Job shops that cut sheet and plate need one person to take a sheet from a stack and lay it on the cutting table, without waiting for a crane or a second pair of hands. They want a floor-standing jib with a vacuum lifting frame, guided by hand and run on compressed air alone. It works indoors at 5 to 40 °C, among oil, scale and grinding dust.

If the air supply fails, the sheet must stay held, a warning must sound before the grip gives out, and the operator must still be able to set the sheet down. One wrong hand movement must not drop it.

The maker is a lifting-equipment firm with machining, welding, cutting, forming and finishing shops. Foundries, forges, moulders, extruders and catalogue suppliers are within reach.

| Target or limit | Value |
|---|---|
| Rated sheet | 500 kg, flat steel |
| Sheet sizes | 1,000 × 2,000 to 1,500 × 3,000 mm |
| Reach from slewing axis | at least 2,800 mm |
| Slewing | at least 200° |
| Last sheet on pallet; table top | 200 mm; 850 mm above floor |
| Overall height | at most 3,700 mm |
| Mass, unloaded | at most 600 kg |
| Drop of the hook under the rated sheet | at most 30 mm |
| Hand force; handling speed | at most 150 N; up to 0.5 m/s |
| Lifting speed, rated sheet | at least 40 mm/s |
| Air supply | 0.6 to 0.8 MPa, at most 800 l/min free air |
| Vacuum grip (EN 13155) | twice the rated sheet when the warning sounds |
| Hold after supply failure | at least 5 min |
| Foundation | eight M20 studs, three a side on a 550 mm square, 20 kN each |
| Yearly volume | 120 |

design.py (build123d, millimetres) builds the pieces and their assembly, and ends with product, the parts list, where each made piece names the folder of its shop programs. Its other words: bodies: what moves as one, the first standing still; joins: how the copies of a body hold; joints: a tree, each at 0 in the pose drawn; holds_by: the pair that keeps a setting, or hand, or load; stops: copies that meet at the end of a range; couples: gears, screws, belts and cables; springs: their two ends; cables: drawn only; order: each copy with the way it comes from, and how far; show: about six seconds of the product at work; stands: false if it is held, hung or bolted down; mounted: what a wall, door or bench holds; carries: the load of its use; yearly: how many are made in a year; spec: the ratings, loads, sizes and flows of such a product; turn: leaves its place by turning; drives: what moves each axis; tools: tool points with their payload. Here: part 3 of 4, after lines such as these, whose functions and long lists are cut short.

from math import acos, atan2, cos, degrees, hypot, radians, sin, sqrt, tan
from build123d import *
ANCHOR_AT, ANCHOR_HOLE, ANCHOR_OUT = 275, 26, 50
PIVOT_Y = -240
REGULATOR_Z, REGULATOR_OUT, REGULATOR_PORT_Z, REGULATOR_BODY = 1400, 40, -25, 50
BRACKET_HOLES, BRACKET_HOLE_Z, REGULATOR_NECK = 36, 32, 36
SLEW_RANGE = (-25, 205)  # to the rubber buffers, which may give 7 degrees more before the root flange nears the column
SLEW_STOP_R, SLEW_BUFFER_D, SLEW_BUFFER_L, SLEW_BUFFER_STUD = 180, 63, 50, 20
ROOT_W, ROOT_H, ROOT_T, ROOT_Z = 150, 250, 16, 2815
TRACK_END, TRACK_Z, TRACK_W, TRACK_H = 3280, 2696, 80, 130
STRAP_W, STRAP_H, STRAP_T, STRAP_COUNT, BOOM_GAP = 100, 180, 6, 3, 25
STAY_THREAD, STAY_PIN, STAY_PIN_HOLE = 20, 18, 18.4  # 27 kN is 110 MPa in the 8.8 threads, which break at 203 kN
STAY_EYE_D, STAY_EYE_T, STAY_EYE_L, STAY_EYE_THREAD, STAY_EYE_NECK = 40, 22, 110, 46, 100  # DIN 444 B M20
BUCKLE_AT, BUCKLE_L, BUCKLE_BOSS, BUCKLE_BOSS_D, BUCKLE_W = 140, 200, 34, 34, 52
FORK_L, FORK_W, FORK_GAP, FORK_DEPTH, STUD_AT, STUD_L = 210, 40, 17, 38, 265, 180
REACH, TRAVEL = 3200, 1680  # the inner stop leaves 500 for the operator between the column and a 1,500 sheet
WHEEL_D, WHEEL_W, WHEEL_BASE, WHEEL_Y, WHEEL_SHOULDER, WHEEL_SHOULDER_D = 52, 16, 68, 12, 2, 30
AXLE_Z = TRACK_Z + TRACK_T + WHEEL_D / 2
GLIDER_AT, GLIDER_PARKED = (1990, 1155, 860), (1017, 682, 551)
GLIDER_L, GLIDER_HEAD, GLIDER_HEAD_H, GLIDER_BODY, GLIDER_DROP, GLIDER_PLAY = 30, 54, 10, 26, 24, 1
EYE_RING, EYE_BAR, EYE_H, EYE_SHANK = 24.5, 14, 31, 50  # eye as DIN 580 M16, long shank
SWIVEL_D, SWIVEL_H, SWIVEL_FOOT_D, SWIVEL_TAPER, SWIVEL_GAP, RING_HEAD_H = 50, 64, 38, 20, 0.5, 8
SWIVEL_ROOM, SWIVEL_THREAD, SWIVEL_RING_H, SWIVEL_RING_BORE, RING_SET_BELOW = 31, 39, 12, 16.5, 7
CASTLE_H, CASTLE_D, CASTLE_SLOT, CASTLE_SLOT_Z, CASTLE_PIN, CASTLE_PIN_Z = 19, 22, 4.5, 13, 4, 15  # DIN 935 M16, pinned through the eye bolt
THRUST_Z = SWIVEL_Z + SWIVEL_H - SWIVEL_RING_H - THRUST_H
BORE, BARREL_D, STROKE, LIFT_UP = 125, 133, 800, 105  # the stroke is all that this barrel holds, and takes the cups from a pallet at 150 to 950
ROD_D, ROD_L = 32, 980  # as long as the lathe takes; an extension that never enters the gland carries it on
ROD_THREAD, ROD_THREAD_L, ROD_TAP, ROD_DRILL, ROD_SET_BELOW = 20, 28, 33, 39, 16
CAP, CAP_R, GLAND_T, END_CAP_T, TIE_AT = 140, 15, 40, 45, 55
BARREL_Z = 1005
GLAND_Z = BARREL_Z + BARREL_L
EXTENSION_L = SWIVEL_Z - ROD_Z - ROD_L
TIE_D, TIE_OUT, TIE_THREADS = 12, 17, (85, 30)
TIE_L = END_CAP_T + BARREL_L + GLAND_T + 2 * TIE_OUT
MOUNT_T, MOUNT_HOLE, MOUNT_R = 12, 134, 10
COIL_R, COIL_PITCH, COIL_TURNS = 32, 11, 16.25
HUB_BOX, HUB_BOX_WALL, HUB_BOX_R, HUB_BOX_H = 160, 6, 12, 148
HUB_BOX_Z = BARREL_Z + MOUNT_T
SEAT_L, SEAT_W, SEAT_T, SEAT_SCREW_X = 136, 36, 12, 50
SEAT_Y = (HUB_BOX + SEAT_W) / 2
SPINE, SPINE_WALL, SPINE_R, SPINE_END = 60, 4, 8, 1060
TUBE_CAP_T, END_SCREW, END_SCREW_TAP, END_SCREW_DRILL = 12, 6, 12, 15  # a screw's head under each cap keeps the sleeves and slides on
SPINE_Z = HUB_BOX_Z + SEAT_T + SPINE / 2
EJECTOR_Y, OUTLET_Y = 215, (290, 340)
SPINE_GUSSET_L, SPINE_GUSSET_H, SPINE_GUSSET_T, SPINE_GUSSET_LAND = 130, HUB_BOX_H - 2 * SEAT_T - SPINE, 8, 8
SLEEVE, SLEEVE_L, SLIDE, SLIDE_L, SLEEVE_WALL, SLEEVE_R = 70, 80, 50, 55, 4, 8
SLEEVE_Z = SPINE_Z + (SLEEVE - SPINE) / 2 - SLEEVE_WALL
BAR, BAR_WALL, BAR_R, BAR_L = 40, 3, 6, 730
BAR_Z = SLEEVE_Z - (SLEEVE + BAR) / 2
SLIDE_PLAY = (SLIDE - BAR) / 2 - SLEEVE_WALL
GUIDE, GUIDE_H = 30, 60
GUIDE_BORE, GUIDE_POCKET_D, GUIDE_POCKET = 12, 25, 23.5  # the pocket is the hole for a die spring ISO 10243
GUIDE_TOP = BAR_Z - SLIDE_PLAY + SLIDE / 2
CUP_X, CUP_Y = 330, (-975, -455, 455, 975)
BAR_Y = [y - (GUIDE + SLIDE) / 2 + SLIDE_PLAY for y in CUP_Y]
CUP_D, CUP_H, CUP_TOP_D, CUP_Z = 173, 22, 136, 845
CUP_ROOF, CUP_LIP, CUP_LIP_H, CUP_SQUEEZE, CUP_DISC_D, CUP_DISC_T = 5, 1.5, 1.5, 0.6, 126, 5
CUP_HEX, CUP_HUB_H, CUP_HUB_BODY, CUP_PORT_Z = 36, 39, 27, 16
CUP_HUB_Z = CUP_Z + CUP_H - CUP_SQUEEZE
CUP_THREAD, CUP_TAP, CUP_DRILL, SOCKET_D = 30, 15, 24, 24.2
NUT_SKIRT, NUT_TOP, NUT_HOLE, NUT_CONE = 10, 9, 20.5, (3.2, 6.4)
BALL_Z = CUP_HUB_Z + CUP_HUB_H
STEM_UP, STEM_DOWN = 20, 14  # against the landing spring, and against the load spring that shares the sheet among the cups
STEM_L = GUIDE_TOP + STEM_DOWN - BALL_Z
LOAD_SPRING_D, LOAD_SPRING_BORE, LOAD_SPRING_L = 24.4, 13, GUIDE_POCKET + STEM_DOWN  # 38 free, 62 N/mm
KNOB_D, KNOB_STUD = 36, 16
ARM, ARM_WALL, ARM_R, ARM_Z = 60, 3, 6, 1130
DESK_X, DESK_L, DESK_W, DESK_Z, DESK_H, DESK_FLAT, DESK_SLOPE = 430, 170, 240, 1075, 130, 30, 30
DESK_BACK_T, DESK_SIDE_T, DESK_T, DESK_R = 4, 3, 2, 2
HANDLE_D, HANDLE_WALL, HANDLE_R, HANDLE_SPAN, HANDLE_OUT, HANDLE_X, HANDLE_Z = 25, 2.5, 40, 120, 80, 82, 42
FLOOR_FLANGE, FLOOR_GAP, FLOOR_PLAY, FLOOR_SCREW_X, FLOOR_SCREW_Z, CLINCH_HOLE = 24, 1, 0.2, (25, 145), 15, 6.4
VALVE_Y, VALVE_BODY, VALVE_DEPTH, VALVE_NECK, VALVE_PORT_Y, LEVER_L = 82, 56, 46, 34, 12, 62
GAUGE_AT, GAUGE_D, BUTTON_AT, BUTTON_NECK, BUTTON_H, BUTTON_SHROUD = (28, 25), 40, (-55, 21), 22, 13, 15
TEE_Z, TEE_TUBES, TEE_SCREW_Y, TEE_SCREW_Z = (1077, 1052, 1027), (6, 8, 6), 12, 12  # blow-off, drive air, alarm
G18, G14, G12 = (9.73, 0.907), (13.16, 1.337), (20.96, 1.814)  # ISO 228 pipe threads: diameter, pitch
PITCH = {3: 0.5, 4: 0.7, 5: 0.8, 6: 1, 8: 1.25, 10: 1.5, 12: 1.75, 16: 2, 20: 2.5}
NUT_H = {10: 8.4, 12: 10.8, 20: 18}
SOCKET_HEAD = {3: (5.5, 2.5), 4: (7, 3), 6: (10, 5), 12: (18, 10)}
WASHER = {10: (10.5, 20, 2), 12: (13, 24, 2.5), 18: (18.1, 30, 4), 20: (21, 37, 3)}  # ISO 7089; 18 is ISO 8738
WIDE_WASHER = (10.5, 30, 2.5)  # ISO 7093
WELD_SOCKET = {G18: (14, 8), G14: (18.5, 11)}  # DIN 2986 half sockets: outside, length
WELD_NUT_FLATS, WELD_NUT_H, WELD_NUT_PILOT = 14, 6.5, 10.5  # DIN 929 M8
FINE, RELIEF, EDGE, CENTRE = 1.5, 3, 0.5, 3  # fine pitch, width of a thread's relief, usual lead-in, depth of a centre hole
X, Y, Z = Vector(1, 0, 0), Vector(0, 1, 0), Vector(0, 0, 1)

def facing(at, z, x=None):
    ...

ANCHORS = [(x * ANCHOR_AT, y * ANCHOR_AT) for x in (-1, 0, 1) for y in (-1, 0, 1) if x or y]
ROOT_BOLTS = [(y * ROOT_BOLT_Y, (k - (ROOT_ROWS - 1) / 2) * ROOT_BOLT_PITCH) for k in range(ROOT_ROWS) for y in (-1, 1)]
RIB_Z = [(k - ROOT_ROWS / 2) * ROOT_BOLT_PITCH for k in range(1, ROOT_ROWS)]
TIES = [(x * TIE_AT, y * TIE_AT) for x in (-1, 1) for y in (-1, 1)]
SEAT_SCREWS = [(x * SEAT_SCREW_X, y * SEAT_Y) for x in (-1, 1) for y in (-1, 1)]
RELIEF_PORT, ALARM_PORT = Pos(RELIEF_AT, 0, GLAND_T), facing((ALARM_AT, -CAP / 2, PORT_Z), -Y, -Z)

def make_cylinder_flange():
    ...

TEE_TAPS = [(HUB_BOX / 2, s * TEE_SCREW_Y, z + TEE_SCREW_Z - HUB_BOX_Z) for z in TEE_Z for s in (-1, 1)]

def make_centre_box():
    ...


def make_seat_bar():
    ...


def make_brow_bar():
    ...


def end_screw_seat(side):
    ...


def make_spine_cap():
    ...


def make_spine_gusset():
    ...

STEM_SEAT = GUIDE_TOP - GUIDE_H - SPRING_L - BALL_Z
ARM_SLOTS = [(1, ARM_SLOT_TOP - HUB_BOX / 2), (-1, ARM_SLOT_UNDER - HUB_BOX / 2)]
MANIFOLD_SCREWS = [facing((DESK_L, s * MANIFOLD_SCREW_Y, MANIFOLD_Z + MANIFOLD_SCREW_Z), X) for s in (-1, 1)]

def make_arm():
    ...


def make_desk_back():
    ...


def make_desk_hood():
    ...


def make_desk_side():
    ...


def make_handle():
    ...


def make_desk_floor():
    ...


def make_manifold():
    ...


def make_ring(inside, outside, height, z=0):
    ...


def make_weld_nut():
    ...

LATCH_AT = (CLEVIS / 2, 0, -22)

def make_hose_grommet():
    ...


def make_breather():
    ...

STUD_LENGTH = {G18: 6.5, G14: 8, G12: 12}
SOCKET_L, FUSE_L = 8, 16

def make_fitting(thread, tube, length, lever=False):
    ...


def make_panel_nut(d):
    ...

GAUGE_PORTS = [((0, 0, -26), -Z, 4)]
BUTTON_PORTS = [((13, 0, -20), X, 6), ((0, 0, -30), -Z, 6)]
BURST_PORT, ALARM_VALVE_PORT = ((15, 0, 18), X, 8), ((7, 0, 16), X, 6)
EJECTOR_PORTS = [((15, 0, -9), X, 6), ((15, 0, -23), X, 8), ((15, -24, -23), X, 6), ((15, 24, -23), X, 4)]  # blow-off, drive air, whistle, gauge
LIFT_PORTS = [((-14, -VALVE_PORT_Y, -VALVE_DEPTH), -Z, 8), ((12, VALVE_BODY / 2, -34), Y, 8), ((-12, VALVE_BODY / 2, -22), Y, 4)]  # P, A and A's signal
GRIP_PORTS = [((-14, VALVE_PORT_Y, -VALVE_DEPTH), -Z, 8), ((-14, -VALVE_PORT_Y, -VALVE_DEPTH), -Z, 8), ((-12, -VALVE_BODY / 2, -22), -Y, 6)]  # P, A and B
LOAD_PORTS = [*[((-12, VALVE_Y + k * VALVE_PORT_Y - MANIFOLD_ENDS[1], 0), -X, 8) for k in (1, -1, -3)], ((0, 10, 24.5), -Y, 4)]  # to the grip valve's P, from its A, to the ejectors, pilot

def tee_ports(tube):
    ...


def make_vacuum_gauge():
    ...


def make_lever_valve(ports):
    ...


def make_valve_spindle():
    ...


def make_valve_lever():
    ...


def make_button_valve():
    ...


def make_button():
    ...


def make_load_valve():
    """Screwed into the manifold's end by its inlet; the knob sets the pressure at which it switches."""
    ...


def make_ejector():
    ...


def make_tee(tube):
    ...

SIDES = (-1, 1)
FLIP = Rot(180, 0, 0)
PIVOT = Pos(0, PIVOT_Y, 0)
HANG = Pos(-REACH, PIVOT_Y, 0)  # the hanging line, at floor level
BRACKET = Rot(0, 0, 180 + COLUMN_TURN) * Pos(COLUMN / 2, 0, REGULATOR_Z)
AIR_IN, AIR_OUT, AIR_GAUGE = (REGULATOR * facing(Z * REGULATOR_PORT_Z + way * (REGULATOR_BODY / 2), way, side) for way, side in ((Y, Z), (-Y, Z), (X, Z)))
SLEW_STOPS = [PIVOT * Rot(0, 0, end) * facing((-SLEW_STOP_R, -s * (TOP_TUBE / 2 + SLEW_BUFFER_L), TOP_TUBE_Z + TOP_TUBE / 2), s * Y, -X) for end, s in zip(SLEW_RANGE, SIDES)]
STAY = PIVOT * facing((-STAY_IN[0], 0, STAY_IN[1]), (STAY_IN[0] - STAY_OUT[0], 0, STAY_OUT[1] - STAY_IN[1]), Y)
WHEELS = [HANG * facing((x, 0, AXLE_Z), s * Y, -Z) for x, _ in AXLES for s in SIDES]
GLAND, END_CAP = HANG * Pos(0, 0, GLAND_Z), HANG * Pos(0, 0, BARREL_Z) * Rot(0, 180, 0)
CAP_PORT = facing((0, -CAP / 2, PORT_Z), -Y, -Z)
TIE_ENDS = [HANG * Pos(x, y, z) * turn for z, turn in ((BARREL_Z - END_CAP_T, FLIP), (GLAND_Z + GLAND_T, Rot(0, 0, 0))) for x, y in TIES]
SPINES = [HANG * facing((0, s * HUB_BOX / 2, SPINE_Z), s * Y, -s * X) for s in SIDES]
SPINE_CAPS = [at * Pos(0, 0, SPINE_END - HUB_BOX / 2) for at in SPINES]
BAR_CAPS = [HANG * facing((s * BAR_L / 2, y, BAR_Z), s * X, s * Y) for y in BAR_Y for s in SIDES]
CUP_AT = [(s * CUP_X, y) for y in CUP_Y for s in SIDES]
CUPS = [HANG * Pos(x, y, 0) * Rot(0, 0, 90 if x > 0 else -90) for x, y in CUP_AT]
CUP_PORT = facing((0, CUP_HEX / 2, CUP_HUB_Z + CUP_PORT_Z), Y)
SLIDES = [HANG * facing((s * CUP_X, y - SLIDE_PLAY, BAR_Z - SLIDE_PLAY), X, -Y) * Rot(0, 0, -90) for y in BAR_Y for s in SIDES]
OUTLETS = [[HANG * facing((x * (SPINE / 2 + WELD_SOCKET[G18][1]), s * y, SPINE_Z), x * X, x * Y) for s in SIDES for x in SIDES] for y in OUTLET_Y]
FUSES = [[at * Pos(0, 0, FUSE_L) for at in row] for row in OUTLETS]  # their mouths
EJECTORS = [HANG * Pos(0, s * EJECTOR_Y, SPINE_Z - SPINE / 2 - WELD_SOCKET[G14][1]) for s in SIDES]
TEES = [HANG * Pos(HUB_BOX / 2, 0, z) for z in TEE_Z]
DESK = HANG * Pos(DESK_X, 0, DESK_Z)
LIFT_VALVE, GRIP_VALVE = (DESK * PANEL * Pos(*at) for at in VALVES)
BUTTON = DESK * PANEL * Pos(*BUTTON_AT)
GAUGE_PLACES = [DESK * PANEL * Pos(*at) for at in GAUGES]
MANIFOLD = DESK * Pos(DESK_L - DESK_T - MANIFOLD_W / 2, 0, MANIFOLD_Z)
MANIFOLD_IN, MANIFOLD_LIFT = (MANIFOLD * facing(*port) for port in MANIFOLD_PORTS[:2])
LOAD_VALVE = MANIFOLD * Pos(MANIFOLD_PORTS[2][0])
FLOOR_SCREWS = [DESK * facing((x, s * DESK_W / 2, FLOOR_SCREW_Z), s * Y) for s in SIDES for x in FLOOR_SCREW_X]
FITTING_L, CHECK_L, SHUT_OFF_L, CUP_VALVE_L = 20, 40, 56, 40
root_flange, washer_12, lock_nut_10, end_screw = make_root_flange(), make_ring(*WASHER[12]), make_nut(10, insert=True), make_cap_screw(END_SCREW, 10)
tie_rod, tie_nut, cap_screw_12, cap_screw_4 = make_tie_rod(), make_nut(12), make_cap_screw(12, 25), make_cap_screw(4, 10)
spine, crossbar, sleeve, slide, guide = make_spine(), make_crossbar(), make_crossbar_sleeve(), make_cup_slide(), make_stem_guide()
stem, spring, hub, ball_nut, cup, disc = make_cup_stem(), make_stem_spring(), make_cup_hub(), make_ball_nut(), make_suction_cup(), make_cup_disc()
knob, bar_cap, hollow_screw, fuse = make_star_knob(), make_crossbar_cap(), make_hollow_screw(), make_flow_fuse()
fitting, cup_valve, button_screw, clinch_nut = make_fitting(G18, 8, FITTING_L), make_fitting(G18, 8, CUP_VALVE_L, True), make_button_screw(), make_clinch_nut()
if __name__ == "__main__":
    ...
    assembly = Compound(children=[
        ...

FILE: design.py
        END_CAP * CAP_PORT * make_breather(),  # Breather-1
        *[HANG * Pos(x, y, BARREL_Z - END_CAP_T - TIE_OUT) * tie_rod for x, y in TIES],  # Tie rod
        *[at * washer_12 for at in TIE_ENDS],  # Tie washer
        *[at * Pos(0, 0, WASHER[12][2]) * tie_nut for at in TIE_ENDS],  # Tie nut
        HANG * Pos(0, 0, BARREL_Z) * make_cylinder_flange(),  # Cylinder flange-1
        *[HANG * Pos(x, y, BARREL_Z) * FLIP * cap_screw_12 for x, y in SEAT_SCREWS],  # Flange screw
        # cup frame
        HANG * Pos(0, 0, HUB_BOX_Z) * make_centre_box(),  # Centre box-1
        *[HANG * Pos(0, s * SEAT_Y, HUB_BOX_Z) * make_seat_bar() for s in SIDES],  # Seat bar
        *[HANG * Pos(0, s * HUB_BOX / 2, HUB_BOX_Z + HUB_BOX_H - SEAT_T) * Rot(0, 0, 90 - 90 * s) * make_brow_bar() for s in SIDES],  # Brow bar
        *[at * spine for at in SPINES],  # Spine
        *[at * Pos(0, 0, -WELD_SOCKET[G18][1]) * make_ring(G18[0], *WELD_SOCKET[G18]) for row in OUTLETS for at in row],  # Outlet socket
        *[at * make_ring(G14[0], *WELD_SOCKET[G14]) for at in EJECTORS],  # Ejector socket
        *[at * make_spine_cap() for at in SPINE_CAPS],  # Spine cap
        *[HANG * facing((-s * SPINE_GUSSET_T / 2, s * HUB_BOX / 2, SPINE_Z + SPINE / 2), s * X, s * Y) * make_spine_gusset() for s in SIDES],  # Spine gusset
        *[HANG * facing((0, y, SLEEVE_Z), Y, -X) * sleeve for y in BAR_Y],  # Crossbar sleeve
        *[HANG * facing((0, y, BAR_Z), X, Y) * crossbar for y in BAR_Y],  # Crossbar
        *[at * bar_cap for at in BAR_CAPS],  # Crossbar cap
        *[at * end_screw_seat(side) * end_screw for caps, side in ((BAR_CAPS, BAR), (SPINE_CAPS, SPINE)) for at in caps],  # End screw
        *[at * slide for at in SLIDES],  # Cup slide
        *[at * facing((0, SLIDE / 2, 0), Y) * make_weld_nut() for at in SLIDES],  # Slide nut
        *[HANG * Pos(0, y, SLEEVE_Z + SLEEVE / 2) * make_weld_nut() for y in BAR_Y],  # Sleeve nut
        *[at * facing((0, BAR / 2 - SLIDE_PLAY + KNOB_STUD, 0), Y) * knob for at in SLIDES],  # Star knob
        *[HANG * Pos(0, y, SPINE_Z + SPINE / 2 + KNOB_STUD) * knob for y in BAR_Y],  # Star knob
        *[at * Pos(0, 0, GUIDE_TOP) * guide for at in CUPS],  # Stem guide
        *[at * Pos(0, 0, BALL_Z) * stem for at in CUPS],  # Cup stem
        *[at * Pos(0, 0, BALL_Z + STEM_SEAT) * spring for at in CUPS],  # Stem spring
        *[at * Pos(0, 0, GUIDE_TOP - GUIDE_POCKET) * make_ring(LOAD_SPRING_BORE, LOAD_SPRING_D, LOAD_SPRING_L) for at in CUPS],  # Load spring
        *[at * Pos(0, 0, BALL_Z + STEM_L) * make_ring(*WIDE_WASHER) for at in CUPS],  # Stem washer
        *[at * Pos(0, 0, BALL_Z + STEM_L + WIDE_WASHER[2]) * lock_nut_10 for at in CUPS],  # Stem nut
        *[at * Pos(0, 0, CUP_HUB_Z) * hub for at in CUPS],  # Cup hub
        *[at * Pos(0, 0, BALL_Z) * ball_nut for at in CUPS],  # Ball nut
        *[at * Pos(0, 0, CUP_Z) * cup for at in CUPS],  # Suction cup
        *[at * Pos(0, 0, CUP_Z + CUP_H - CUP_ROOF - CUP_DISC_T) * disc for at in CUPS],  # Cup disc
        *[at * Pos(0, 0, CUP_Z + CUP_H - CUP_ROOF - CUP_DISC_T) * FLIP * hollow_screw for at in CUPS],  # Hollow screw
        *[at * CUP_PORT * fitting for at in CUPS],  # Cup fitting
        *[at * fuse for row in OUTLETS for at in row],  # Flow fuse
        *[at * fitting for at in FUSES[0]],  # Spine fitting
        *[at * cup_valve for at in FUSES[1]],  # Cup valve
        *[at * make_ejector() for at in EJECTORS],  # Ejector
        TEES[0] * make_tee(TEE_TUBES[0]),  # Blow-off tee-1
        TEES[1] * make_tee(TEE_TUBES[1]),  # Drive air tee-1
        TEES[2] * make_tee(TEE_TUBES[2]),  # Alarm tee-1
        *[HANG * Pos(4, 0, HUB_BOX_Z) * facing(at, X) * cap_screw_4 for at in TEE_TAPS],  # Tee screw
        # arm and control desk
        HANG * facing((HUB_BOX / 2, 0, ARM_Z), X, Y) * make_arm(),  # Arm-1
        *[HANG * facing((HUB_BOX / 2 + x, 0, ARM_Z + s * ARM / 2), s * Z, X) * make_hose_grommet() for s, x in ARM_SLOTS],  # Hose grommet
        DESK * facing((0, 0, 0), X, Y) * make_desk_back(),  # Desk back-1
        DESK * make_desk_hood(),  # Desk hood-1
        *[DESK * facing((0, y, 0), -Y, X) * make_desk_side() for y in (DESK_SIDE_T - DESK_W / 2, DESK_W / 2)],  # Desk side
        *[DESK * facing((HANDLE_X, s * DESK_W / 2, HANDLE_Z), Z, s * X) * make_handle() for s in SIDES],  # Handle
        DESK * make_desk_floor(),  # Desk floor-1
        *[at * Pos(0, 0, -DESK_SIDE_T - FLOOR_PLAY - DESK_T) * FLIP * clinch_nut for at in FLOOR_SCREWS],  # Clinch nut
        *[at * button_screw for at in FLOOR_SCREWS],  # Desk screw
        MANIFOLD * make_manifold(),  # Manifold-1
        *[DESK * at * button_screw for at in MANIFOLD_SCREWS],  # Manifold screw
        MANIFOLD_IN * make_fitting(G14, 10, CHECK_L),  # Supply check valve-1
        MANIFOLD_LIFT * make_fitting(G14, 8, CHECK_L),  # Lift check valve-1
        LOAD_VALVE * make_load_valve(),  # Load valve-1
        LIFT_VALVE * make_lever_valve(LIFT_PORTS),  # Lift valve-1
        LIFT_VALVE * make_valve_spindle(),  # Lift valve spindle-1
        GRIP_VALVE * make_lever_valve(GRIP_PORTS),  # Grip valve-1
        GRIP_VALVE * make_valve_spindle(),  # Grip valve spindle-1
        *[at * make_panel_nut(VALVE_NECK) for at in (LIFT_VALVE, GRIP_VALVE)],  # Valve nut
        *[at * make_valve_lever() for at in (LIFT_VALVE, GRIP_VALVE)],  # Valve lever
        *[at * Pos(0, 0, 19) * cap_screw_4 for at in (LIFT_VALVE, GRIP_VALVE)],  # Lever screw
        BUTTON * make_button_valve(),  # Release valve-1
        BUTTON * make_button(),  # Release button-1
        BUTTON * make_panel_nut(BUTTON_NECK),  # Button nut-1
        *[at * make_vacuum_gauge() for at in GAUGE_PLACES],  # Vacuum gauge
        *[at * Pos(0, 0, -DESK_T) * FLIP * make_panel_nut(GAUGE_D) for at in GAUGE_PLACES],  # Gauge nut
    ])

# ================================================================== product
BLACK, ORANGE, ZINC, ALU = "#1e2024 paint", "#d8401c paint", "zinc steel", "aluminium"
S235, S355, DC01, C45, AL6061 = "mild steel S235", "structural steel S355", "steel DC01", "steel C45", "aluminium 6061-T6"


def copies(name, count, first=1):
    return [f"{name}-{k}" for k in range(first, first + count)]


def xyz(place, point=(0, 0, 0)):
    return [round(v, 3) for v in (place * Pos(*point)).position]

def way(place, direction=Z):
    return [round(v, 5) for v in (place * Pos(*direction)).position - place.position]


def thread(male, size, start, end):
    d, pitch = size if isinstance(size, tuple) else (size, PITCH[size])
    ends = [[0, 0, p] if isinstance(p, (int, float)) else list(p) for p in (start, end)]
    return {"male": male, "d": d, "pitch": pitch, "from": ends[0], "to": ends[1]}


def stud(size):
    return [thread(True, size, 0, -STUD_LENGTH[size])]


def made(name, material, finish, **more):
    return {name: {"folder": name.lower().replace(" ", "_"), "material": material, "finish": finish, **more}}


def unit(name, material, finish, grams, **more):
    return {"bought": name, "material": material, "finish": finish, "grams": grams, **more}


def panel_nut(d):
    return unit(f"panel nut M{d}x1.5", "PA6-GF30", "black plastic", 4, threads=[thread(False, (d, FINE), 0, 5)])


def put(names, side, travel, **more):
    return {"put": [names] if isinstance(names, str) else names, "from": list(side), "travel": travel, **more}


def group(name, first, *steps):
    return {"group": name, "steps": [{"put": [first] if isinstance(first, str) else first}, *steps]}


def welds(*pairs):
    return [[a, b, "weld"] for one, others in pairs for a in ([one] if isinstance(one, str) else one) for b in others]


def hose(d, colour, *points):
    return {"d": d, "finish": colour, "through": [list(p) for p in points]}


def at(body, point, direction, place=Pos(0, 0, 0)):
    return body, xyz(place, point), way(place, Vector(*direction).normalized())


def on_frame(point, direction):
    return at("frame", point, direction, HANG)


def in_desk(point, direction):
    return at("frame", point, direction, DESK)


def out_of(body, place, port=((0, 0, 0), Z), length=SOCKET_L):
    return at(body, Vector(port[0]) + port[1] * length, port[1], place)


def into(body, place, port=((0, 0, 0), Z), length=SOCKET_L):
    return at(body, Vector(port[0]) + port[1] * length, -port[1], place)


def coil():
    """The recoil hose, from its top down round the rod."""
    steps = round(4 * COIL_TURNS)
    for k in range(steps + 1):
        angle = radians(90 * (k + 1))
        height = GLAND_Z + GLAND_T + COIL_PITCH * (1 + (steps - k) / 4)
        yield on_frame((COIL_R * cos(angle), COIL_R * sin(angle), height), (-sin(angle), cos(angle), -COIL_PITCH / radians(360) / COIL_R))


def lane(y, z, *stations):
    """A hose's place in the arm's bore, at these distances from the rod; it runs from the first to the last."""
    return [on_frame((x, y, ARM_Z + z), (stations[-1] - stations[0], 0, 0)) for x in stations]


def spare_turn(x, y, z, r):
    """One turn of spare hose that hangs along the spine, entered and left at its top."""
    return [((x + 5 * k, y + r * sin(radians(90 * k)), z + r * cos(radians(90 * k))), (0.04, cos(radians(90 * k)), -sin(radians(90 * k)))) for k in range(5)]


def cup_hose(k):
    """Each half of the spine feeds one cup in every row: at its own end the inner cup on the desk's side and the outer cup on the far side, at the other end the other two.
    The hoses of the inner cups are long enough for their crossbars' whole range."""
    x, y = CUP_AT[k]
    sx, sy, outer = (1 if x > 0 else -1), (1 if y > 0 else -1), abs(y) == CUP_Y[-1]
    own_end = outer == (sx < 0)
    outlet = FUSES[outer][(2 if own_end == (sy > 0) else 0) + (sx > 0)]
    if outer:
        crossing = [((250 + 12 * sy, -170, 1035), (0.15, 1, 0)), ((255 + 12 * sy, 120, 1070), (-0.05, 1, 0.08))]
        route = [*([] if own_end else crossing), ((160, 470, 1066), (-0.1, 1, -0.1)), ((135, 800, 965), (0, 1, -0.6)), ((195, 955, 886), (1, 0.6, -0.15))]
    elif own_end:
        route = [((215, 180, 975), (0.1, -1, -0.5)), ((165, 100, 935), (-1, 0, -0.3)), ((115, 200, 905), (0, 1, -0.15)), ((190, 425, 884), (1, 0.8, 0))]
    else:
        route = [*spare_turn(165 + 25 * sy, -60, 975, 80), ((195 + 20 * sy, 340, 930), (0.1, 1, -0.6))]
    between = [on_frame((sx * p[0], sy * p[1], p[2]), (sx * d[0], sy * d[1], d[2])) for p, d in route]
    return hose(8, ORANGE_HOSE, out_of("frame", outlet, length=CUP_VALVE_L if outer else FITTING_L), *between, into(f"cup {k + 1}", CUPS[k] * CUP_PORT, length=FITTING_L))


BLUE_HOSE, ORANGE_HOSE = "#1f55b0 plastic", "#f0582e plastic"
HOSE_Z = TRACK_Z - GLIDER_DROP
ROOT_COUNT, RIB_COUNT = len(ROOT_BOLTS), 2 * len(RIB_Z)
STRAPS = [copies("Boom strap", STRAP_COUNT, first) for first in (1, STRAP_COUNT + 1)]
EIGHT, FOUR = range(1, 9), range(1, 5)
STAY_WAY, PANEL_WAY = Vector(way(STAY)), Vector(way(BUTTON))
OUTWARD = [(-1 if x < 0 else 1) * X for x, _ in CUP_AT]
BAR_ROOM = CUP_Y[3] - CUP_Y[2] - CUP_D  # until two rows of cups meet
END_SCREW_HEAD = (TUBE_CAP_T - SOCKET_HEAD[END_SCREW][0]) / 2  # from the tube's end to the head's side
BAR_RANGES = [(-BAR_ROOM, SPINE_END + END_SCREW_HEAD - SLEEVE_L / 2 - abs(y)) if j in (1, 4) else (OUTLET_Y[1] + WELD_SOCKET[G18][0] / 2 + SLEEVE_L / 2 - abs(y), BAR_ROOM) for j, y in zip(FOUR, BAR_Y)]
SLIDE_RANGE = ((SLEEVE + SLIDE_L) / 2 - CUP_X, (BAR_L - SLIDE_L) / 2 + END_SCREW_HEAD - CUP_X)  # one slide reaches the sleeve; moved in together, the two cups of a row meet first
ROD_STUD = thread(True, ROD_THREAD, -ROD_THREAD_L, -2 * RELIEF)

product = {
    "name": "Pneumatic jib vacuum plate loader",
    "yearly": 120,
    "pieces": {
        **made("Base plate", S235, BLACK), **made("Column", S355, BLACK), **made("Column cap", S235, BLACK), **made("Foot gusset", S235, BLACK),
        **made("Pivot plate", S355, BLACK), **made("Top plate", S355, BLACK), **made("Stop pad", S235, BLACK), **made("Left knee", S235, BLACK), **made("Right knee", S235, BLACK),
        **made("Regulator bracket", S235, BLACK), **made("Pivot pin", "alloy steel 42CrMo4", "steel"), **made("Pin head", S235, BLACK), **made("Seal collar", C45, "blackened steel"), **made("Pin sleeve", C45, "blackened steel"),
        **made("Kingpin", S355, ORANGE), **made("Root flange", S355, ORANGE), **made("Kingpin rib", S355, ORANGE), **made("Stay ear", S355, ORANGE),
        **made("Boom strap", S355, ORANGE), **made("Top tube", S355, ORANGE), **made("Top tube cap", S235, ORANGE), **made("Stay lug", S355, ORANGE),
        **made("Stay tube", S355, ORANGE), **made("Stay plug", S355, ORANGE), **made("Lug pad", S355, ORANGE),
        **made("Track cap", DC01, ZINC), **made("Stop tube", S235, ZINC), **made("Hose glider", "PA12", "black plastic"),
        **made("Trolley plate", S355, "blackened steel"), **made("Guide plug", "acetal (POM)", "black plastic"), **made("Axle", C45, "blackened steel"), **made("Wheel spacer", S235, "blackened steel"), **made("Wheel", "alloy steel 42CrMo4", "blackened steel"),
        **made("Swivel body", C45, "blackened steel", threads=[ROD_STUD, thread(False, (SWIVEL_THREAD, FINE), SWIVEL_H, SWIVEL_H - SWIVEL_RING_H)]),
        **made("Swivel ring", C45, "blackened steel", threads=[thread(True, (SWIVEL_THREAD, FINE), -SWIVEL_RING_H, -RELIEF)]),
        **made("Piston rod", C45, "chrome", threads=[thread(False, ROD_THREAD, ROD_L, ROD_L - ROD_TAP)]),
        **made("Rod extension", C45, "chrome", threads=[ROD_STUD, thread(False, ROD_THREAD, EXTENSION_L, EXTENSION_L - ROD_TAP)]),
        **made("Piston", AL6061, ALU), **made("Barrel", "aluminium 6063-T6", ALU), **made("Gland", AL6061, BLACK), **made("End cap", AL6061, ALU), **made("Rod bush", "phosphor bronze", "bronze"),
        **made("Tie rod", C45, ZINC, threads=[thread(True, TIE_D, 0, TIE_THREADS[0]), thread(True, TIE_D, TIE_L, TIE_L - TIE_THREADS[1])]),
        **made("Cylinder flange", S355, ORANGE, threads=[thread(False, TIE_D, (x, y, MOUNT_T), (x, y, 0)) for x, y in TIES]),
        **made("Centre box", S235, ORANGE), **made("Seat bar", S355, ORANGE), **made("Brow bar", S355, ORANGE), **made("Spine", S355, ORANGE), **made("Spine cap", S235, ORANGE), **made("Spine gusset", S355, ORANGE),
        **made("Crossbar", S355, ORANGE), **made("Crossbar cap", S235, ORANGE), **made("Crossbar sleeve", S235, ORANGE), **made("Cup slide", S235, ZINC), **made("Stem guide", S235, ZINC),
        **made("Cup stem", "stainless steel 303", "stainless steel"), **made("Stem spring", "spring steel", "steel"),
        **made("Cup hub", AL6061, ALU, threads=[thread(True, (CUP_THREAD, FINE), CUP_HUB_H, CUP_HUB_BODY + RELIEF)]),
        **made("Ball nut", C45, ZINC, threads=[thread(False, (CUP_THREAD, FINE), -NUT_SKIRT, -RELIEF)]),
        **made("Suction cup", "rubber NBR", "black rubber"), **made("Cup disc", S355, ZINC),
        **made("Arm", S235, ORANGE), **made("Desk back", S235, ORANGE), **made("Desk hood", DC01, ORANGE), **made("Desk side", DC01, ORANGE), **made("Desk floor", DC01, ORANGE),
        **made("Handle", S235, ORANGE), **made("Manifold", AL6061, ALU),
        "Anchor stud": {"bought": f"ROD M20x{ANCHOR_OUT}", "finish": "blackened steel"}, "Anchor nut": {"bought": "ISO4032 M20", "finish": "blackened steel"}, "Anchor washer": {"bought": "ISO7089 M20", "finish": "blackened steel"},
        "Bracket screw": {"bought": "ISO4762 M6x12"}, "Pin head screw": {"bought": "ISO4017 M10x25", "finish": "blackened steel"},
        "Root bolt": {"bought": "ISO4017 M12x50", "finish": "blackened steel"}, "Root nut": {"bought": "ISO4032 M12", "finish": "blackened steel"}, "Root washer": {"bought": "ISO7089 M12", "finish": "blackened steel"},
        "Stay jam nut": {"bought": "ISO4035 M20", "finish": "blackened steel"}, "End screw": {"bought": "ISO4762 M6x10", "finish": "blackened steel"},
        "Stop bolt": {"bought": "ISO4017 M10x100", "finish": ORANGE}, "Stop nut": {"bought": "ISO7040 M10", "finish": ORANGE},
        "Hook washer": {"bought": "ISO7089 M10"}, "Latch screw": {"bought": "ISO4762 M3x6"},
        "Swivel set screw": {"bought": "ISO4026 M5x5"},
        "Piston washer": {"bought": "ISO7089 M12"}, "Piston screw": {"bought": "ISO4762 M12x90"}, "Piston O-ring": {"bought": "ORING 19x2"}, "Cap O-ring": {"bought": "ORING 119x3.5"},
        "Tie washer": {"bought": "ISO7089 M12", "finish": "blackened steel"}, "Tie nut": {"bought": "ISO4032 M12", "finish": "blackened steel"}, "Flange screw": {"bought": "ISO4762 M12x25"},
        "Stem nut": {"bought": "ISO7040 M10"}, "Tee screw": {"bought": "ISO4762 M4x10"}, "Lever screw": {"bought": "ISO4762 M4x10"},
        "Clinch nut": {"bought": "CLINCH M5"}, "Desk screw": {"bought": "ISO7380 M5x8"}, "Manifold screw": {"bought": "ISO7380 M5x8"},
        "Wheel bearing inner": {"bought": "BEARING 6202"}, "Wheel bearing outer": {"bought": "BEARING 6202"},
        "Slew bearing cone": unit("tapered roller bearing 32010 X, 50 x 80 x 20", "bearing steel 100Cr6", "steel", 245),
        "Slew bearing cup": unit("tapered roller bearing 32010 X, 50 x 80 x 20", "bearing steel 100Cr6", "steel", 125),
        "Slew seal": unit("shaft seal 60 x 80 x 8", "rubber NBR", "black rubber", 25),
        "Slew shim": unit("slotted shim pack 24 x 24 for M10, 2 thick", "stainless steel 304", "stainless steel", 7),
        "Slew buffer": unit("rubber stop buffer 63 x 50 with M10 x 20 stud, 100 J", "rubber NR", "black rubber", 220, threads=[thread(True, 10, 0, -SLEW_BUFFER_STUD)]),
        "Track": unit("cold-rolled enclosed crane track 80 x 130 x 5, slot 18, cut to length and drilled", S355, ORANGE, 45800),
        "Axle shim": unit("shim DIN 988 15 x 21, 0.1 to 1 thick", "spring steel", "steel", 0.7),
        "Trolley buffer": unit("rubber buffer sleeve 15.5 x 30 x 50", "rubber NR", "black rubber", 29),
        "Grease nipple": unit("grease nipple DIN 71412 A M6", "steel", ZINC, 3, threads=[thread(True, 6, 0, -6)]),
        "Turnbuckle": unit("forged lifting turnbuckle body M20 x 200, grade 80, 3.15 t", "alloy steel 42CrMo4", ZINC, 900, threads=[thread(False, STAY_THREAD, 0, BUCKLE_BOSS), thread(False, STAY_THREAD, BUCKLE_L, BUCKLE_L - BUCKLE_BOSS)]),
        "Stay stud": unit(f"threaded stud DIN 976 M20 x {STUD_L}, 8.8", "bolt steel 23MnB4", "blackened steel", 380, threads=[thread(True, STAY_THREAD, 0, -STUD_L)]),
        "Stay eye": unit("eye bolt DIN 444 B M20 x 110, 8.8", "bolt steel 23MnB4", ORANGE, 390, threads=[thread(True, STAY_THREAD, STAY_EYE_L, STAY_EYE_L - STAY_EYE_THREAD)]),
        "Stay fork": unit("turnbuckle fork end M20, left-hand, 8.8, 3.15 t", "bolt steel 23MnB4", "blackened steel", 790, threads=[thread(True, STAY_THREAD, FORK_L, FORK_DEPTH + 30)]),
        "Left-hand nut": unit("hexagon nut M20, left-hand", "steel", "blackened steel", 64, threads=[thread(False, STAY_THREAD, 0, NUT_H[STAY_THREAD])]),
        "Stay pin": unit("clevis pin ISO 2341 B 18 x 55, tempered", "alloy steel 42CrMo4", "blackened steel", 130), "Stay washer": unit("pin washer ISO 8738 18", "steel", "blackened steel", 14),
        "Hook pin": unit("clevis pin ISO 2341 B 10 x 35, tempered", "alloy steel 42CrMo4", "blackened steel", 29),
        "Stay split pin": unit("split pin ISO 1234 5 x 32", "steel", ZINC, 5, set=True), "Hook split pin": unit("split pin ISO 1234 3.2 x 18", "steel", ZINC, 1.3, set=True),
        "Eye nut": unit("castle nut DIN 935 M16, class 8", "steel", ZINC, 37, threads=[thread(False, 16, 0, CASTLE_H)]), "Eye nut pin": unit("spring pin ISO 8752 4 x 24", "spring steel", "blackened steel", 1.5),
        "Wheel circlip": unit("circlip DIN 472 35 x 1.5", "spring steel", "blackened steel", 4, flexible=True),
        "Axle circlip": unit("circlip DIN 471 15 x 1", "spring steel", "blackened steel", 1, flexible=True),
        "Hook": unit("forged clevis hook, grade 80, 1.12 t", "alloy steel 42CrMo4", "#b0261c paint", 290, threads=[thread(False, 3, LATCH_AT, Vector(LATCH_AT) - X * 7)]),
        "Hook latch": unit("spring safety latch for 1.12 t hook", "spring steel", ZINC, 2, flexible=True),
        "Eye bolt": unit("long-shank lifting eye bolt M16 x 50 with pin hole, 700 kg", "steel", "blackened steel", 290, threads=[thread(True, 16, -EYE_SHANK, -SWIVEL_GAP - RING_HEAD_H - SWIVEL_RING_H)]),
        "Swivel bearing race": unit("thrust ball bearing 51103, 17 x 30 x 9", "bearing steel 100Cr6", "steel", 15),
        "Swivel bearing washer": unit("thrust ball bearing 51103, 17 x 30 x 9", "bearing steel 100Cr6", "steel", 10),
        "Piston seal": unit("pneumatic piston cup seal 125 x 110 x 8.5", "rubber NBR", "black rubber", 22),
        "Wear band": unit("split piston wear band 125 x 122 x 9", "acetal (POM)", "white plastic", 7, flexible=True),
        "Rod seal": unit("pneumatic rod lip seal 32 x 40 x 6", "TPU", "green rubber", 3),
        "Rod wiper": unit("rod wiper seal 32 x 40 x 4", "TPU", "green rubber", 2),
        "Cushion seal": unit("cushion lip seal 42 x 50 x 5", "rubber NBR", "black rubber", 3),
        "Cushion screw": unit("self-locking sealed cushion needle screw M8", "brass C360", "brass", 7, threads=[thread(True, 8, 0, -12)]),
        "Breather": unit("sintered exhaust throttle silencer G1/2, 3 mm orifice", "brass C360", "brass", 30, threads=[thread(True, G12, 0, -10)]),
        "Hose-burst valve": unit("hose-burst safety valve G1/2, shuts at 700 l/min, 10 bar, tube 8", ALU, ALU, 90, threads=stud(G12)),
        "Alarm valve": unit("elbow check valve G1/8, opens at 1 bar, 10 bar, tube 6", "brass C360", "chrome", 30, threads=stud(G18)),
        "Relief valve": unit("ring-pull safety valve G1/8, sealed at 6.5 bar", "brass C360", "brass", 35, threads=stud(G18)),
        "Load valve": unit("pressure sequence valve 5/2, spring return, G1/4, pilot set to 1 bar, 10 bar", ALU, ALU, 150, threads=[thread(True, G14, (0, 0, 0), (0, -STUD_LENGTH[G14], 0))]),
        "Filter regulator": unit("filter-regulator G1/4, 40 micron, key-locked at 6 bar", ALU, "#2c2e33 paint", 380, threads=[
            thread(True, (REGULATOR_NECK, FINE), 12, 0),
            *[thread(False, size, Z * REGULATOR_PORT_Z + side * (REGULATOR_BODY / 2), Z * REGULATOR_PORT_Z + side * (REGULATOR_BODY / 2 - 11)) for side, size in ((Y, G14), (-Y, G14), (X, G18))]]),
        "Regulator nut": panel_nut(REGULATOR_NECK), "Valve nut": panel_nut(VALVE_NECK), "Button nut": panel_nut(BUTTON_NECK), "Gauge nut": panel_nut(GAUGE_D),
        "Pressure gauge": unit("pressure gauge 40 mm, 0 to 10 bar, G1/8", "ABS", "white plastic", 50, threads=stud(G18)),
        "Shut-off valve": unit("lockable venting shut-off valve G1/4, tube 10", "brass C360", "chrome", 70, threads=stud(G14)),
        "Supply fitting": unit("push-in fitting G1/4, tube 10", "brass C360", "chrome", 20, threads=stud(G14)),
        **{name: unit(f"push-in check valve G1/4, tube {tube}, 10 bar", "brass C360", "chrome", 40, threads=stud(G14)) for name, tube in (("Supply check valve", 10), ("Lift check valve", 8))},
        **{name: unit("push-in fitting G1/8, tube 8", "brass C360", "chrome", 14, threads=stud(G18)) for name in ("Cup fitting", "Spine fitting")},
        "Cup valve": unit("vented mini ball valve G1/8, tube 8", "brass C360", "chrome", 35, threads=stud(G18)),
        "Flow fuse": unit("self-closing vacuum flow valve G1/8 with 50 micron filter", ALU, ALU, 8, threads=[*stud(G18), thread(False, G18, FUSE_L, FUSE_L - WELD_SOCKET[G18][1])]),
        "Load spring": unit("die spring ISO 10243 25 x 38, medium load, 62 N/mm", "spring steel", "blackened steel", 40),
        "Stem washer": unit("wide washer ISO 7093 M10", "steel", ZINC, 12),
        "Hollow screw": unit("suction cup screw M10x1 x 18 with mesh strainer", "steel", ZINC, 15, threads=[thread(True, (10, 1), 0, -18)]),
        "Ejector": unit("multistage vacuum ejector G1/4, 200 l/min, 92 kPa, with filter, check valve, blow-off valve, silencer and separately fed warning whistle", ALU, "black plastic", 210, threads=[thread(True, G14, 0, STUD_LENGTH[G14])]),
        **{name: unit(f"push-in tee with foot, tube {tube}", "PBT-GF30", "black plastic", 16) for name, tube in zip(("Blow-off tee", "Drive air tee", "Alarm tee"), TEE_TUBES)},
        **{name: unit(f"weld-on half socket DIN 2986 {text}", S235, ORANGE, grams, threads=[thread(False, size, 0, WELD_SOCKET[size][1])])
           for name, text, size, grams in (("Outlet socket", "G1/8", G18, 5), ("Ejector socket", "G1/4", G14, 12))},
        **{name: unit("weld nut DIN 929 M8", S235, finish, 6, threads=[thread(False, 8, WELD_NUT_H, 0)]) for name, finish in (("Slide nut", ZINC), ("Sleeve nut", ORANGE))},
        "Star knob": unit("star knob 36 with M8 x 16 stud", "bakelite", "black plastic", 22, threads=[thread(True, 8, 0, -KNOB_STUD)]),
        "Hose grommet": unit("oval grommet 80 x 42", "rubber EPDM", "black rubber", 6),
        "Lift valve": unit("rotary lever valve 3/3, closed centre, spring-centred, throttled exhaust, 10 bar", ALU, ALU, 330, threads=[thread(True, (VALVE_NECK, FINE), 7, -DESK_T)]),
        "Lift valve spindle": unit("rotary lever valve 3/3, closed centre, spring-centred, throttled exhaust, 10 bar", "steel", "steel", 35, threads=[thread(False, 4, 16, 6)]),
        "Grip valve": unit("rotary lever valve 4/2, detented, 10 bar", ALU, ALU, 330, threads=[thread(True, (VALVE_NECK, FINE), 7, -DESK_T)]),
        "Grip valve spindle": unit("rotary lever valve 4/2, detented, 10 bar", "steel", "steel", 35, threads=[thread(False, 4, 16, 6)]),
        "Valve lever": unit("valve lever 62, square 8", "PA6-GF30", "black plastic", 15),
        "Release valve": unit("shrouded push-button valve 3/2, spring return, 22 mm, 10 bar", ALU, ALU, 60, threads=[thread(True, (BUTTON_NECK, FINE), BUTTON_SHROUD, -DESK_T)]),
        "Release button": unit("shrouded push-button valve 3/2, spring return, 22 mm, 10 bar", "PA6", "black plastic", 6),
        "Vacuum gauge": unit("panel vacuum gauge 40 mm, 0 to -100 kPa, tube 4", "ABS", "white plastic", 55, threads=[thread(True, (GAUGE_D, FINE), -26, 0)]),
    },
    "bodies": {
        "column": ["Base plate-1"],
        "boom": ["Kingpin-1", "Stay ear-1", "Track-1", "Top tube-1", "Top tube cap-1", "Track cap-1", "Stay fork-1", "Turnbuckle-1", "Stay stud-1", "Left-hand nut-1", "Lug pad-1", "Stay tube-1", "Stay eye-1", *copies("Stay jam nut", 3),
                 *[c for name in ("Slew bearing cup", "Slew seal", "Grease nipple", "Root flange", "Stay lug", "Stay plug", "Stay pin", "Stay washer", "Stay split pin", "Stop tube", "Trolley buffer", "Stop bolt", "Stop nut") for c in copies(name, 2)],
                 *copies("Kingpin rib", RIB_COUNT), *STRAPS[0], *STRAPS[1], *copies("Root washer", 2 * ROOT_COUNT), *copies("Root bolt", ROOT_COUNT), *copies("Root nut", ROOT_COUNT)],
        "trolley": ["Trolley plate-1", "Hook-1", "Hook latch-1", "Latch screw-1", "Hook pin-1", "Hook washer-1", "Hook split pin-1", "Eye bolt-1", "Eye nut-1", "Eye nut pin-1", "Swivel bearing race-1",
                    *copies("Guide plug", 4), *copies("Axle", 2), *copies("Wheel spacer", 4), *copies("Axle shim", 4), *copies("Wheel bearing inner", 4), *copies("Axle circlip", 4)],
        **{f"wheel {k}": [f"Wheel-{k}", f"Wheel bearing outer-{k}", f"Wheel circlip-{k}"] for k in FOUR},
        **{f"glider {k}": [f"Hose glider-{k}"] for k in (1, 2, 3)},
        "rod": ["Piston rod-1", "Rod extension-1", "Swivel body-1", "Swivel ring-1", "Swivel bearing washer-1", *copies("Swivel set screw", 3), "Piston-1", "Piston O-ring-1", "Wear band-1", "Piston washer-1", "Piston screw-1", *copies("Piston seal", 2)],
        "frame": ["Centre box-1", "Barrel-1", "Gland-1", "End cap-1", "Rod bush-1", "Rod seal-1", "Rod wiper-1", "Hose-burst valve-1", "Alarm valve-1", "Relief valve-1", "Breather-1", "Cylinder flange-1",
                  "Drive air tee-1", "Blow-off tee-1", "Alarm tee-1", "Arm-1", "Desk back-1", "Desk hood-1", "Desk floor-1", "Manifold-1", "Supply check valve-1", "Lift check valve-1", "Load valve-1",
                  "Lift valve-1", "Grip valve-1", "Release valve-1", "Button nut-1", *copies("Tee screw", len(TEE_TAPS)), *copies("End screw", 2, 9),
                  *[c for name in ("Cap O-ring", "Cushion seal", "Cushion screw", "Seat bar", "Brow bar", "Ejector socket", "Spine", "Spine cap", "Spine gusset", "Ejector", "Hose grommet", "Desk side", "Handle", "Manifold screw", "Valve nut", "Vacuum gauge", "Gauge nut") for c in copies(name, 2)],
                  *[c for name in ("Tie rod", "Flange screw", "Spine fitting", "Cup valve", "Clinch nut", "Desk screw") for c in copies(name, 4)],
                  *[c for name in ("Tie washer", "Tie nut", "Outlet socket", "Flow fuse") for c in copies(name, 8)]],
        **{f"crossbar {j}": [f"Crossbar sleeve-{j}", f"Crossbar-{j}", f"Sleeve nut-{j}", f"Star knob-{j + 8}", *copies("Crossbar cap", 2, 2 * j - 1), *copies("End screw", 2, 2 * j - 1)] for j in FOUR},
        **{f"slide {k}": [f"{name}-{k}" for name in ("Cup slide", "Stem guide", "Slide nut", "Star knob", "Stem spring", "Load spring")] for k in EIGHT},
        **{f"stem {k}": [f"Cup stem-{k}", f"Stem washer-{k}", f"Stem nut-{k}"] for k in EIGHT},
        **{f"cup {k}": [f"{name}-{k}" for name in ("Cup hub", "Ball nut", "Suction cup", "Cup disc", "Hollow screw", "Cup fitting")] for k in EIGHT},
        "lift lever": ["Lift valve spindle-1", "Valve lever-1", "Lever screw-1"],
        "grip lever": ["Grip valve spindle-1", "Valve lever-2", "Lever screw-2"],
        "button": ["Release button-1"],
    },
    "joins": [
        # MAG fillet welds; the spines and their sockets are welded tight all round
        *welds(("Column-1", ["Base plate-1", "Column cap-1", "Top plate-1", "Pivot plate-1", *copies("Stop pad", 2)]), (copies("Foot gusset", 4), ["Column-1", "Base plate-1"]),
               (["Left knee-1", "Right knee-1"], ["Column-1", "Pivot plate-1"]),
               ("Kingpin-1", ["Root flange-1", "Stay ear-1"]), (copies("Kingpin rib", RIB_COUNT), ["Kingpin-1", "Root flange-1"]),
               (["Root flange-2", *STRAPS[0], *STRAPS[1]], ["Track-1", "Top tube-1"]),
               ("Top tube-1", ["Top tube cap-1", "Lug pad-1"]), ("Lug pad-1", copies("Stay lug", 2)), ("Stay tube-1", copies("Stay plug", 2)),
               ("Centre box-1", ["Arm-1", *copies("Seat bar", 2), *copies("Brow bar", 2), *copies("Spine", 2), *copies("Spine gusset", 2)]),
               *[(f"Spine-{k}", [f"Spine cap-{k}", f"Spine gusset-{k}", f"Seat bar-{k}", f"Ejector socket-{k}", *copies("Outlet socket", 2, 2 * k - 1), *copies("Outlet socket", 2, 2 * k + 3)]) for k in (1, 2)],
               *[(f"Brow bar-{k}", [f"Spine gusset-{k}"]) for k in (1, 2)],
               ("Desk back-1", ["Arm-1", "Desk hood-1", *copies("Desk side", 2)]), ("Desk hood-1", copies("Desk side", 2)), *[(f"Desk side-{k}", [f"Handle-{k}"]) for k in (1, 2)],
               *[(f"Crossbar sleeve-{k}", [f"Crossbar-{k}", f"Sleeve nut-{k}"]) for k in FOUR], *[(f"Crossbar-{k}", copies("Crossbar cap", 2, 2 * k - 1)) for k in FOUR],
               *[(f"Cup slide-{k}", [f"Stem guide-{k}", f"Slide nut-{k}"]) for k in EIGHT]),
        *[[f"{name}-{k}", "Kingpin-1", "press"] for name in ("Slew bearing cup", "Slew seal") for k in (1, 2)],
        *[[f"Wheel bearing outer-{k}", f"Wheel-{k}", "press"] for k in FOUR],
        *[[f"Clinch nut-{k}", "Desk floor-1", "press"] for k in FOUR],
        *[[f"Trolley buffer-{k}", f"Stop tube-{k}", "press"] for k in (1, 2)],
        *[[f"Guide plug-{k}", "Trolley plate-1", "press"] for k in FOUR],
        ["Eye nut pin-1", "Eye bolt-1", "press"], ["Rod bush-1", "Gland-1", "press"],
        ["Cap O-ring-1", "Gland-1", "press"], ["Cap O-ring-2", "End cap-1", "press"],  # they are stretched into their grooves
        ["Eye bolt-1", "Hook-1", "linked"],
    ],
    "joints": [
        {"name": "slew", "type": "hinge", "on": "column", "moves": "boom", "at": xyz(PIVOT, (0, 0, ROOT_Z)), "axis": [0, 0, 1], "range": list(SLEW_RANGE)},
        {"name": "travel", "type": "slide", "on": "boom", "moves": "trolley", "at": xyz(HANG, (0, 0, AXLE_Z)), "axis": [1, 0, 0], "range": [0, TRAVEL]},
        {"name": "yaw", "type": "hinge", "on": "trolley", "moves": "rod", "at": xyz(HANG, (0, 0, THRUST_Z)), "axis": [0, 0, 1]},  # no stop; the recoil hose allows about a turn each way
        {"name": "lift", "type": "slide", "on": "rod", "moves": "frame", "at": xyz(GLAND), "axis": [0, 0, 1], "range": [LIFT_UP - STROKE, LIFT_UP]},
        *[{"name": f"wheel {k}", "type": "hinge", "on": "trolley", "moves": f"wheel {k}", "at": xyz(WHEELS[k - 1], (0, 0, WHEEL_Y + WHEEL_W / 2)), "axis": [0, 1, 0]} for k in FOUR],
        *[{"name": f"glider {k + 1}", "type": "slide", "on": "boom", "moves": f"glider {k + 1}", "at": xyz(PIVOT, (-r, 0, TRACK_Z)), "axis": [1, 0, 0], "range": [0, r - GLIDER_PARKED[k]]} for k, r in enumerate(GLIDER_AT)],
        # set by hand to suit the sheet; the end screws keep them on
        *[{"name": f"crossbar {j}", "type": "slide", "on": "frame", "moves": f"crossbar {j}", "at": xyz(HANG, (0, y, SPINE_Z)), "axis": [0, 1 if y > 0 else -1, 0], "range": list(BAR_RANGES[j - 1]),
           "holds_by": [f"Star knob-{j + 8}", f"Spine-{(j + 1) // 2}"]} for j, y in zip(FOUR, BAR_Y)],
        *[{"name": f"slide {k}", "type": "slide", "on": f"crossbar {(k + 1) // 2}", "moves": f"slide {k}", "at": xyz(SLIDES[k - 1]), "axis": list(OUTWARD[k - 1]), "range": list(SLIDE_RANGE),
           "holds_by": [f"Star knob-{k}", f"Crossbar-{(k + 1) // 2}"]} for k in EIGHT],
        *[{"name": f"stem {k}", "type": "slide", "on": f"slide {k}", "moves": f"stem {k}", "at": xyz(CUPS[k - 1], (0, 0, GUIDE_TOP)), "axis": [0, 0, 1], "range": [-STEM_DOWN, STEM_UP]} for k in EIGHT],
        *[{"name": f"cup {k}", "type": "ball", "on": f"stem {k}", "moves": f"cup {k}", "at": xyz(CUPS[k - 1], (0, 0, BALL_Z)), "axis": [0, 0, 1], "range": {"tilt": [-12, 12], "lean": [-12, 12], "turn": [-180, 180]}, "holds_by": "load"} for k in EIGHT],
        {"name": "lift lever", "type": "hinge", "on": "frame", "moves": "lift lever", "at": xyz(LIFT_VALVE), "axis": list(PANEL_WAY), "range": [-30, 30], "holds_by": ["Lift valve-1", "Lift valve spindle-1"]},
        {"name": "grip lever", "type": "hinge", "on": "frame", "moves": "grip lever", "at": xyz(GRIP_VALVE), "axis": list(PANEL_WAY), "range": [0, 30], "holds_by": ["Grip valve-1", "Grip valve spindle-1"]},
        {"name": "release", "type": "slide", "on": "frame", "moves": "button", "at": xyz(BUTTON), "axis": list(-PANEL_WAY), "range": [0, 3], "holds_by": ["Release valve-1", "Release button-1"]},
    ],
    "stops": [
        *[{"joint": "slew", "at": end, "between": ["Top tube-1", f"Slew buffer-{k + 1}"]} for k, end in enumerate(SLEW_RANGE)],
        {"joint": "travel", "at": 0, "between": ["Trolley plate-1", "Trolley buffer-1"]}, {"joint": "travel", "at": TRAVEL, "between": ["Trolley plate-1", "Trolley buffer-2"]},
        {"joint": "lift", "at": LIFT_UP, "between": ["End cap-1", "Piston-1"]}, {"joint": "lift", "at": LIFT_UP - STROKE, "between": ["Gland-1", "Piston-1"]},
        *[{"joint": f"crossbar {j}", "at": BAR_RANGES[j - 1][0], "between": [f"Crossbar sleeve-{j}", f"Outlet socket-{2 * j + 1}"]} for j in (2, 3)],
        *[{"joint": f"crossbar {j}", "at": BAR_RANGES[j - 1][1], "between": [f"Crossbar sleeve-{j}", f"End screw-{k}"]} for j, k in ((1, 9), (4, 10))],
        *[{"joint": f"slide {k}", "at": end, "between": [f"Cup slide-{k}", stop]} for k in EIGHT for end, stop in zip(SLIDE_RANGE, (f"Crossbar sleeve-{(k + 1) // 2}", f"End screw-{k}"))],
        *[{"joint": f"stem {k}", "at": end, "between": [f"{name}-{k}", f"Stem guide-{k}"]} for k in EIGHT for end, name in ((-STEM_DOWN, "Stem washer"), (STEM_UP, "Cup stem"))],
    ],
    "couples": [
        *[{"follows": f"wheel {k}", "drive": "travel", "between": ["Track-1", f"Wheel-{k}"], "friction": True} for k in FOUR],
        *[{"follows": f"glider {k + 1}", "drive": "travel", "ratio": (r - GLIDER_PARKED[k]) / TRAVEL, "cable": True} for k, r in enumerate(GLIDER_AT)],
    ],
    "springs": [
        *[{"copy": f"Stem spring-{k}", "from": [f"stem {k}", xyz(CUPS[k - 1], (0, 0, BALL_Z + STEM_SEAT))], "to": [f"slide {k}", xyz(CUPS[k - 1], (0, 0, GUIDE_TOP - GUIDE_H))]} for k in EIGHT],
        # under a stiff 500 kg plate the load springs give 10 mm, and the inner cups take 690 N each, the outer ones 540
        *[{"copy": f"Load spring-{k}", "from": [f"slide {k}", xyz(CUPS[k - 1], (0, 0, GUIDE_TOP - GUIDE_POCKET))], "to": [f"stem {k}", xyz(CUPS[k - 1], (0, 0, BALL_Z + STEM_L))]} for k in EIGHT],
    ],
    # 125 bore less 32 rod: 6880 N at the regulator's 0.6 MPa and 7450 N at the relief valve's 0.65, against 5590 N of sheet and frame; with the seals' drag it stalls at 610 kg.
    # There is no friction brake: the lift valve's closed centre traps the air that holds the height
    "drives": [{"joint": "lift", "by": ["Piston-1", "Barrel-1"], "rated": 6880, "peak": 7450, "speed": 50, "brake": True}],
    "tools": [{"on": "Centre box-1", "at": xyz(HANG, (0, 0, CUP_Z)), "payload_kg": 500}],
    # Eight cups that seal on 170 hold 16.7 kN at 92 kPa and 14.5 kN where the whistles start: 3.4 and 2.96 times the rated sheet. With the sheet gripped 50 off centre, the most loaded cup still has a factor of 2.3.
    "carries": [{"on": copies("Cup disc", 8), "newtons": 4905}],
    # One supply and no electrics: shop air at 0.6 to 0.8 MPa, 650 l/min, through the lockable shut-off valve and the filter-regulator. The numbers below are tube sizes.
    # Supply, blue 10: regulator, gliders, recoil, arm, supply check valve, manifold.
    # Lift, 8: manifold, lift check valve, lift valve, hose-burst valve, the room above the piston. Let go, the lever springs to its closed middle and the lift stops.
    # Lowering only vents that room, so a sheet can be set down with the supply gone.
    # Grip, 8: manifold, load valve, grip valve, and from its A back through the load valve to the tee and both ejectors. Release, 6: grip valve B, button, tee, both blow-off valves.
    # Interlock, 4: the lift pressure pilots the load valve. Over 0.1 MPa (50 kg of sheet) it feeds the ejectors itself and vents the grip valve,
    # so lever and button are dead until the sheet is set down and the cylinder is eased; what is left in it then raises the empty frame by 90 at most, at 0.35 m/s.
    # Warning, 6: gland, alarm valve, tee, both whistles, which sound under 80 kPa. They draw on the cylinder's air, so they work with the supply gone.
    # Vacuum: each ejector draws its half of the spine through a filter and a check valve; 4: its gauge; 8: four cups, staggered about the frame's middle, each behind a flow fuse.
    "cables": [
        hose(10, "black rubber", at("column", (900, -60, 5), -X), at("column", (340, -100, 370), (-0.7, 0, 0.7)), at("column", (200, -100, 650), (-0.15, 0, 1)), at("column", (140, -125, 1000), (-0.3, -0.2, 1)),
             at("column", (35, -200, 1290), (-0.45, -0.3, 1)), into("column", AIR_IN, length=SHUT_OFF_L)),
        hose(10, BLUE_HOSE, out_of("column", AIR_OUT, length=FITTING_L), at("column", (-310, -60, 1420), (-0.5, -0.4, 1)), at("column", (-420, -170, 1640), (-1, -0.2, 0.6)),
             at("glider 3", (-770, -205, 1880), (-0.2, -0.1, 1)), at("glider 3", (-670, -270, 2420), (0.05, 0, 1)), at("glider 3", (-GLIDER_AT[2], PIVOT_Y, HOSE_Z), -X),
             at("glider 3", (-1030, -390, 2450), -Z), at("glider 3", (-975, -200, 2230), (0.3, 1, 0)), at("glider 2", (-1060, -110, 2480), (0.1, -0.1, 1)), at("glider 2", (-GLIDER_AT[1], PIVOT_Y, HOSE_Z), -X),
             at("glider 2", (-1330, -320, 2450), (-0.2, -0.1, -1)), at("glider 2", (-1490, -235, 2260), (-1, 0.7, 0)), at("glider 1", (-1640, -190, 2470), (-0.25, -0.1, 1)), at("glider 1", (-GLIDER_AT[0], PIVOT_Y, HOSE_Z), -X),
             at("glider 1", (-2130, -240, 2480), (-0.1, 0, -1)), at("glider 1", (-2260, -200, 2270), -X), at("trolley", (-2570, -250, 2280), (-1, 0, -0.15)), on_frame((210, 40, 2010), -X),
             on_frame((70, 34, 2085), (-1, 0, 0.55)), *coil(),
             on_frame((-33, -70, 1921), -Y), on_frame((-62, -120, 1850), (-0.4, -0.2, -1)), on_frame((-115, -130, 1600), -Z), on_frame((-40, -125, 1300), (0.8, 0, -0.8)), on_frame((95, -45, 1215), (0.6, 1, -0.4)),
             on_frame((134, 6, 1165), (0.3, 0.1, -1)), *lane(0, -16, 195, 430), into("frame", MANIFOLD_IN, length=CHECK_L)),
        hose(8, BLUE_HOSE, out_of("frame", MANIFOLD_LIFT, length=CHECK_L), in_desk((82, -VALVE_Y - VALVE_PORT_Y, 12), -X), into("frame", LIFT_VALVE, LIFT_PORTS[0])),
        hose(8, BLUE_HOSE, out_of("frame", LOAD_VALVE, LOAD_PORTS[0]), in_desk((82, VALVE_Y + VALVE_PORT_Y, 12), -X), into("frame", GRIP_VALVE, GRIP_PORTS[0])),
        hose(8, ORANGE_HOSE, out_of("frame", LIFT_VALVE, LIFT_PORTS[1]), *lane(-17, -1, 490, 250), on_frame((156, -11, 1165), (-0.25, -0.1, 1)), on_frame((95, -125, 1300), (-0.15, -0.4, 1)), on_frame((85, -150, 1580), Z), into("frame", GLAND * CAP_PORT, BURST_PORT)),
        hose(4, ORANGE_HOSE, out_of("frame", LIFT_VALVE, LIFT_PORTS[2]), in_desk((88, -12, 68), (0.6, 1, -0.6)), in_desk((125, 0, 42), (1, 0, -0.25)), into("frame", LOAD_VALVE, LOAD_PORTS[3])),
        hose(8, ORANGE_HOSE, out_of("frame", GRIP_VALVE, GRIP_PORTS[1]), in_desk((82, VALVE_Y - VALVE_PORT_Y, 12), X), into("frame", LOAD_VALVE, LOAD_PORTS[1])),
        hose(8, ORANGE_HOSE, out_of("frame", LOAD_VALVE, LOAD_PORTS[2]), *lane(17, -1, 440, 270), on_frame((195, 10, 1098), (-0.8, 0, -1)), into("frame", TEES[1], tee_ports(8)[0])),
        hose(6, ORANGE_HOSE, out_of("frame", GRIP_VALVE, GRIP_PORTS[2]), into("frame", BUTTON, BUTTON_PORTS[0])),
        hose(6, ORANGE_HOSE, out_of("frame", BUTTON, BUTTON_PORTS[1]), *lane(21, 14, 425, 260), on_frame((168, 10, 1105), (-0.6, 0, -1)), into("frame", TEES[0], tee_ports(6)[0])),
        hose(6, ORANGE_HOSE, out_of("frame", GLAND * ALARM_PORT, ALARM_VALVE_PORT), on_frame((65, -125, 1580), (0.15, -0.1, -1)), on_frame((95, -75, 1300), (0.15, 0.5, -1)), on_frame((131, -11, 1165), (0.25, 0.2, -1)),
             on_frame((162, -9, 1095), (0.2, 0, -1)), into("frame", TEES[2], tee_ports(6)[0])),

        *[hose(tube, ORANGE_HOSE, out_of("frame", tee, tee_ports(tube)[1 + k]), on_frame((x, s * 120, z), (0, s, -0.2)), into("frame", EJECTORS[k], port))
          for tube, tee, (x, z), port in zip(TEE_TUBES, TEES, ((80, 1072), (88, 1042), (110, 1015)), EJECTOR_PORTS) for k, s in enumerate(SIDES)],
        *[hose(4, "black rubber", out_of("frame", GAUGE_PLACES[k], GAUGE_PORTS[0]), *lane(s * 19, -21, 500, 270), on_frame((226, s * 9, 1109), (-1, -0.2 * s, -0.2)), on_frame((210, s * 7, 1088), (-0.2, 0, -1)), on_frame((150, s * 150, 990), (-1, s, 0)), into("frame", EJECTORS[k], EJECTOR_PORTS[3])) for k, s in enumerate(SIDES)],
        *[cup_hose(k) for k in range(8)],
    ],
    # Thread locker goes on the pin head screws, piston screw, rod threads, set screws, flange screws, end screws, ball nuts and hollow screws.
    "order": [
        group("column", "Base plate-1", put("Column-1", Z, 100), put(copies("Foot gusset", 4), Z, 3300), put("Pivot plate-1", -Y, 200), put(["Left knee-1", "Right knee-1"], -Y, 300),
              put("Top plate-1", -Y, 200), *[put(f"Stop pad-{k + 1}", way(stop), 30) for k, stop in enumerate(SLEW_STOPS)], put("Column cap-1", Z, 30)),
        {"put": copies("Anchor stud", 8)}, put("@column", Z, 100),
        *[{"put": [f"{name}-{k + 1}"], "path": [[0, 0, 35], [x / 2, y / 2, 0]]} for name in ("Anchor washer", "Anchor nut") for k, (x, y) in enumerate(ANCHORS)],
        put("Regulator bracket-1", way(BRACKET, X), 50), put(copies("Bracket screw", 2), way(BRACKET, X), 80),
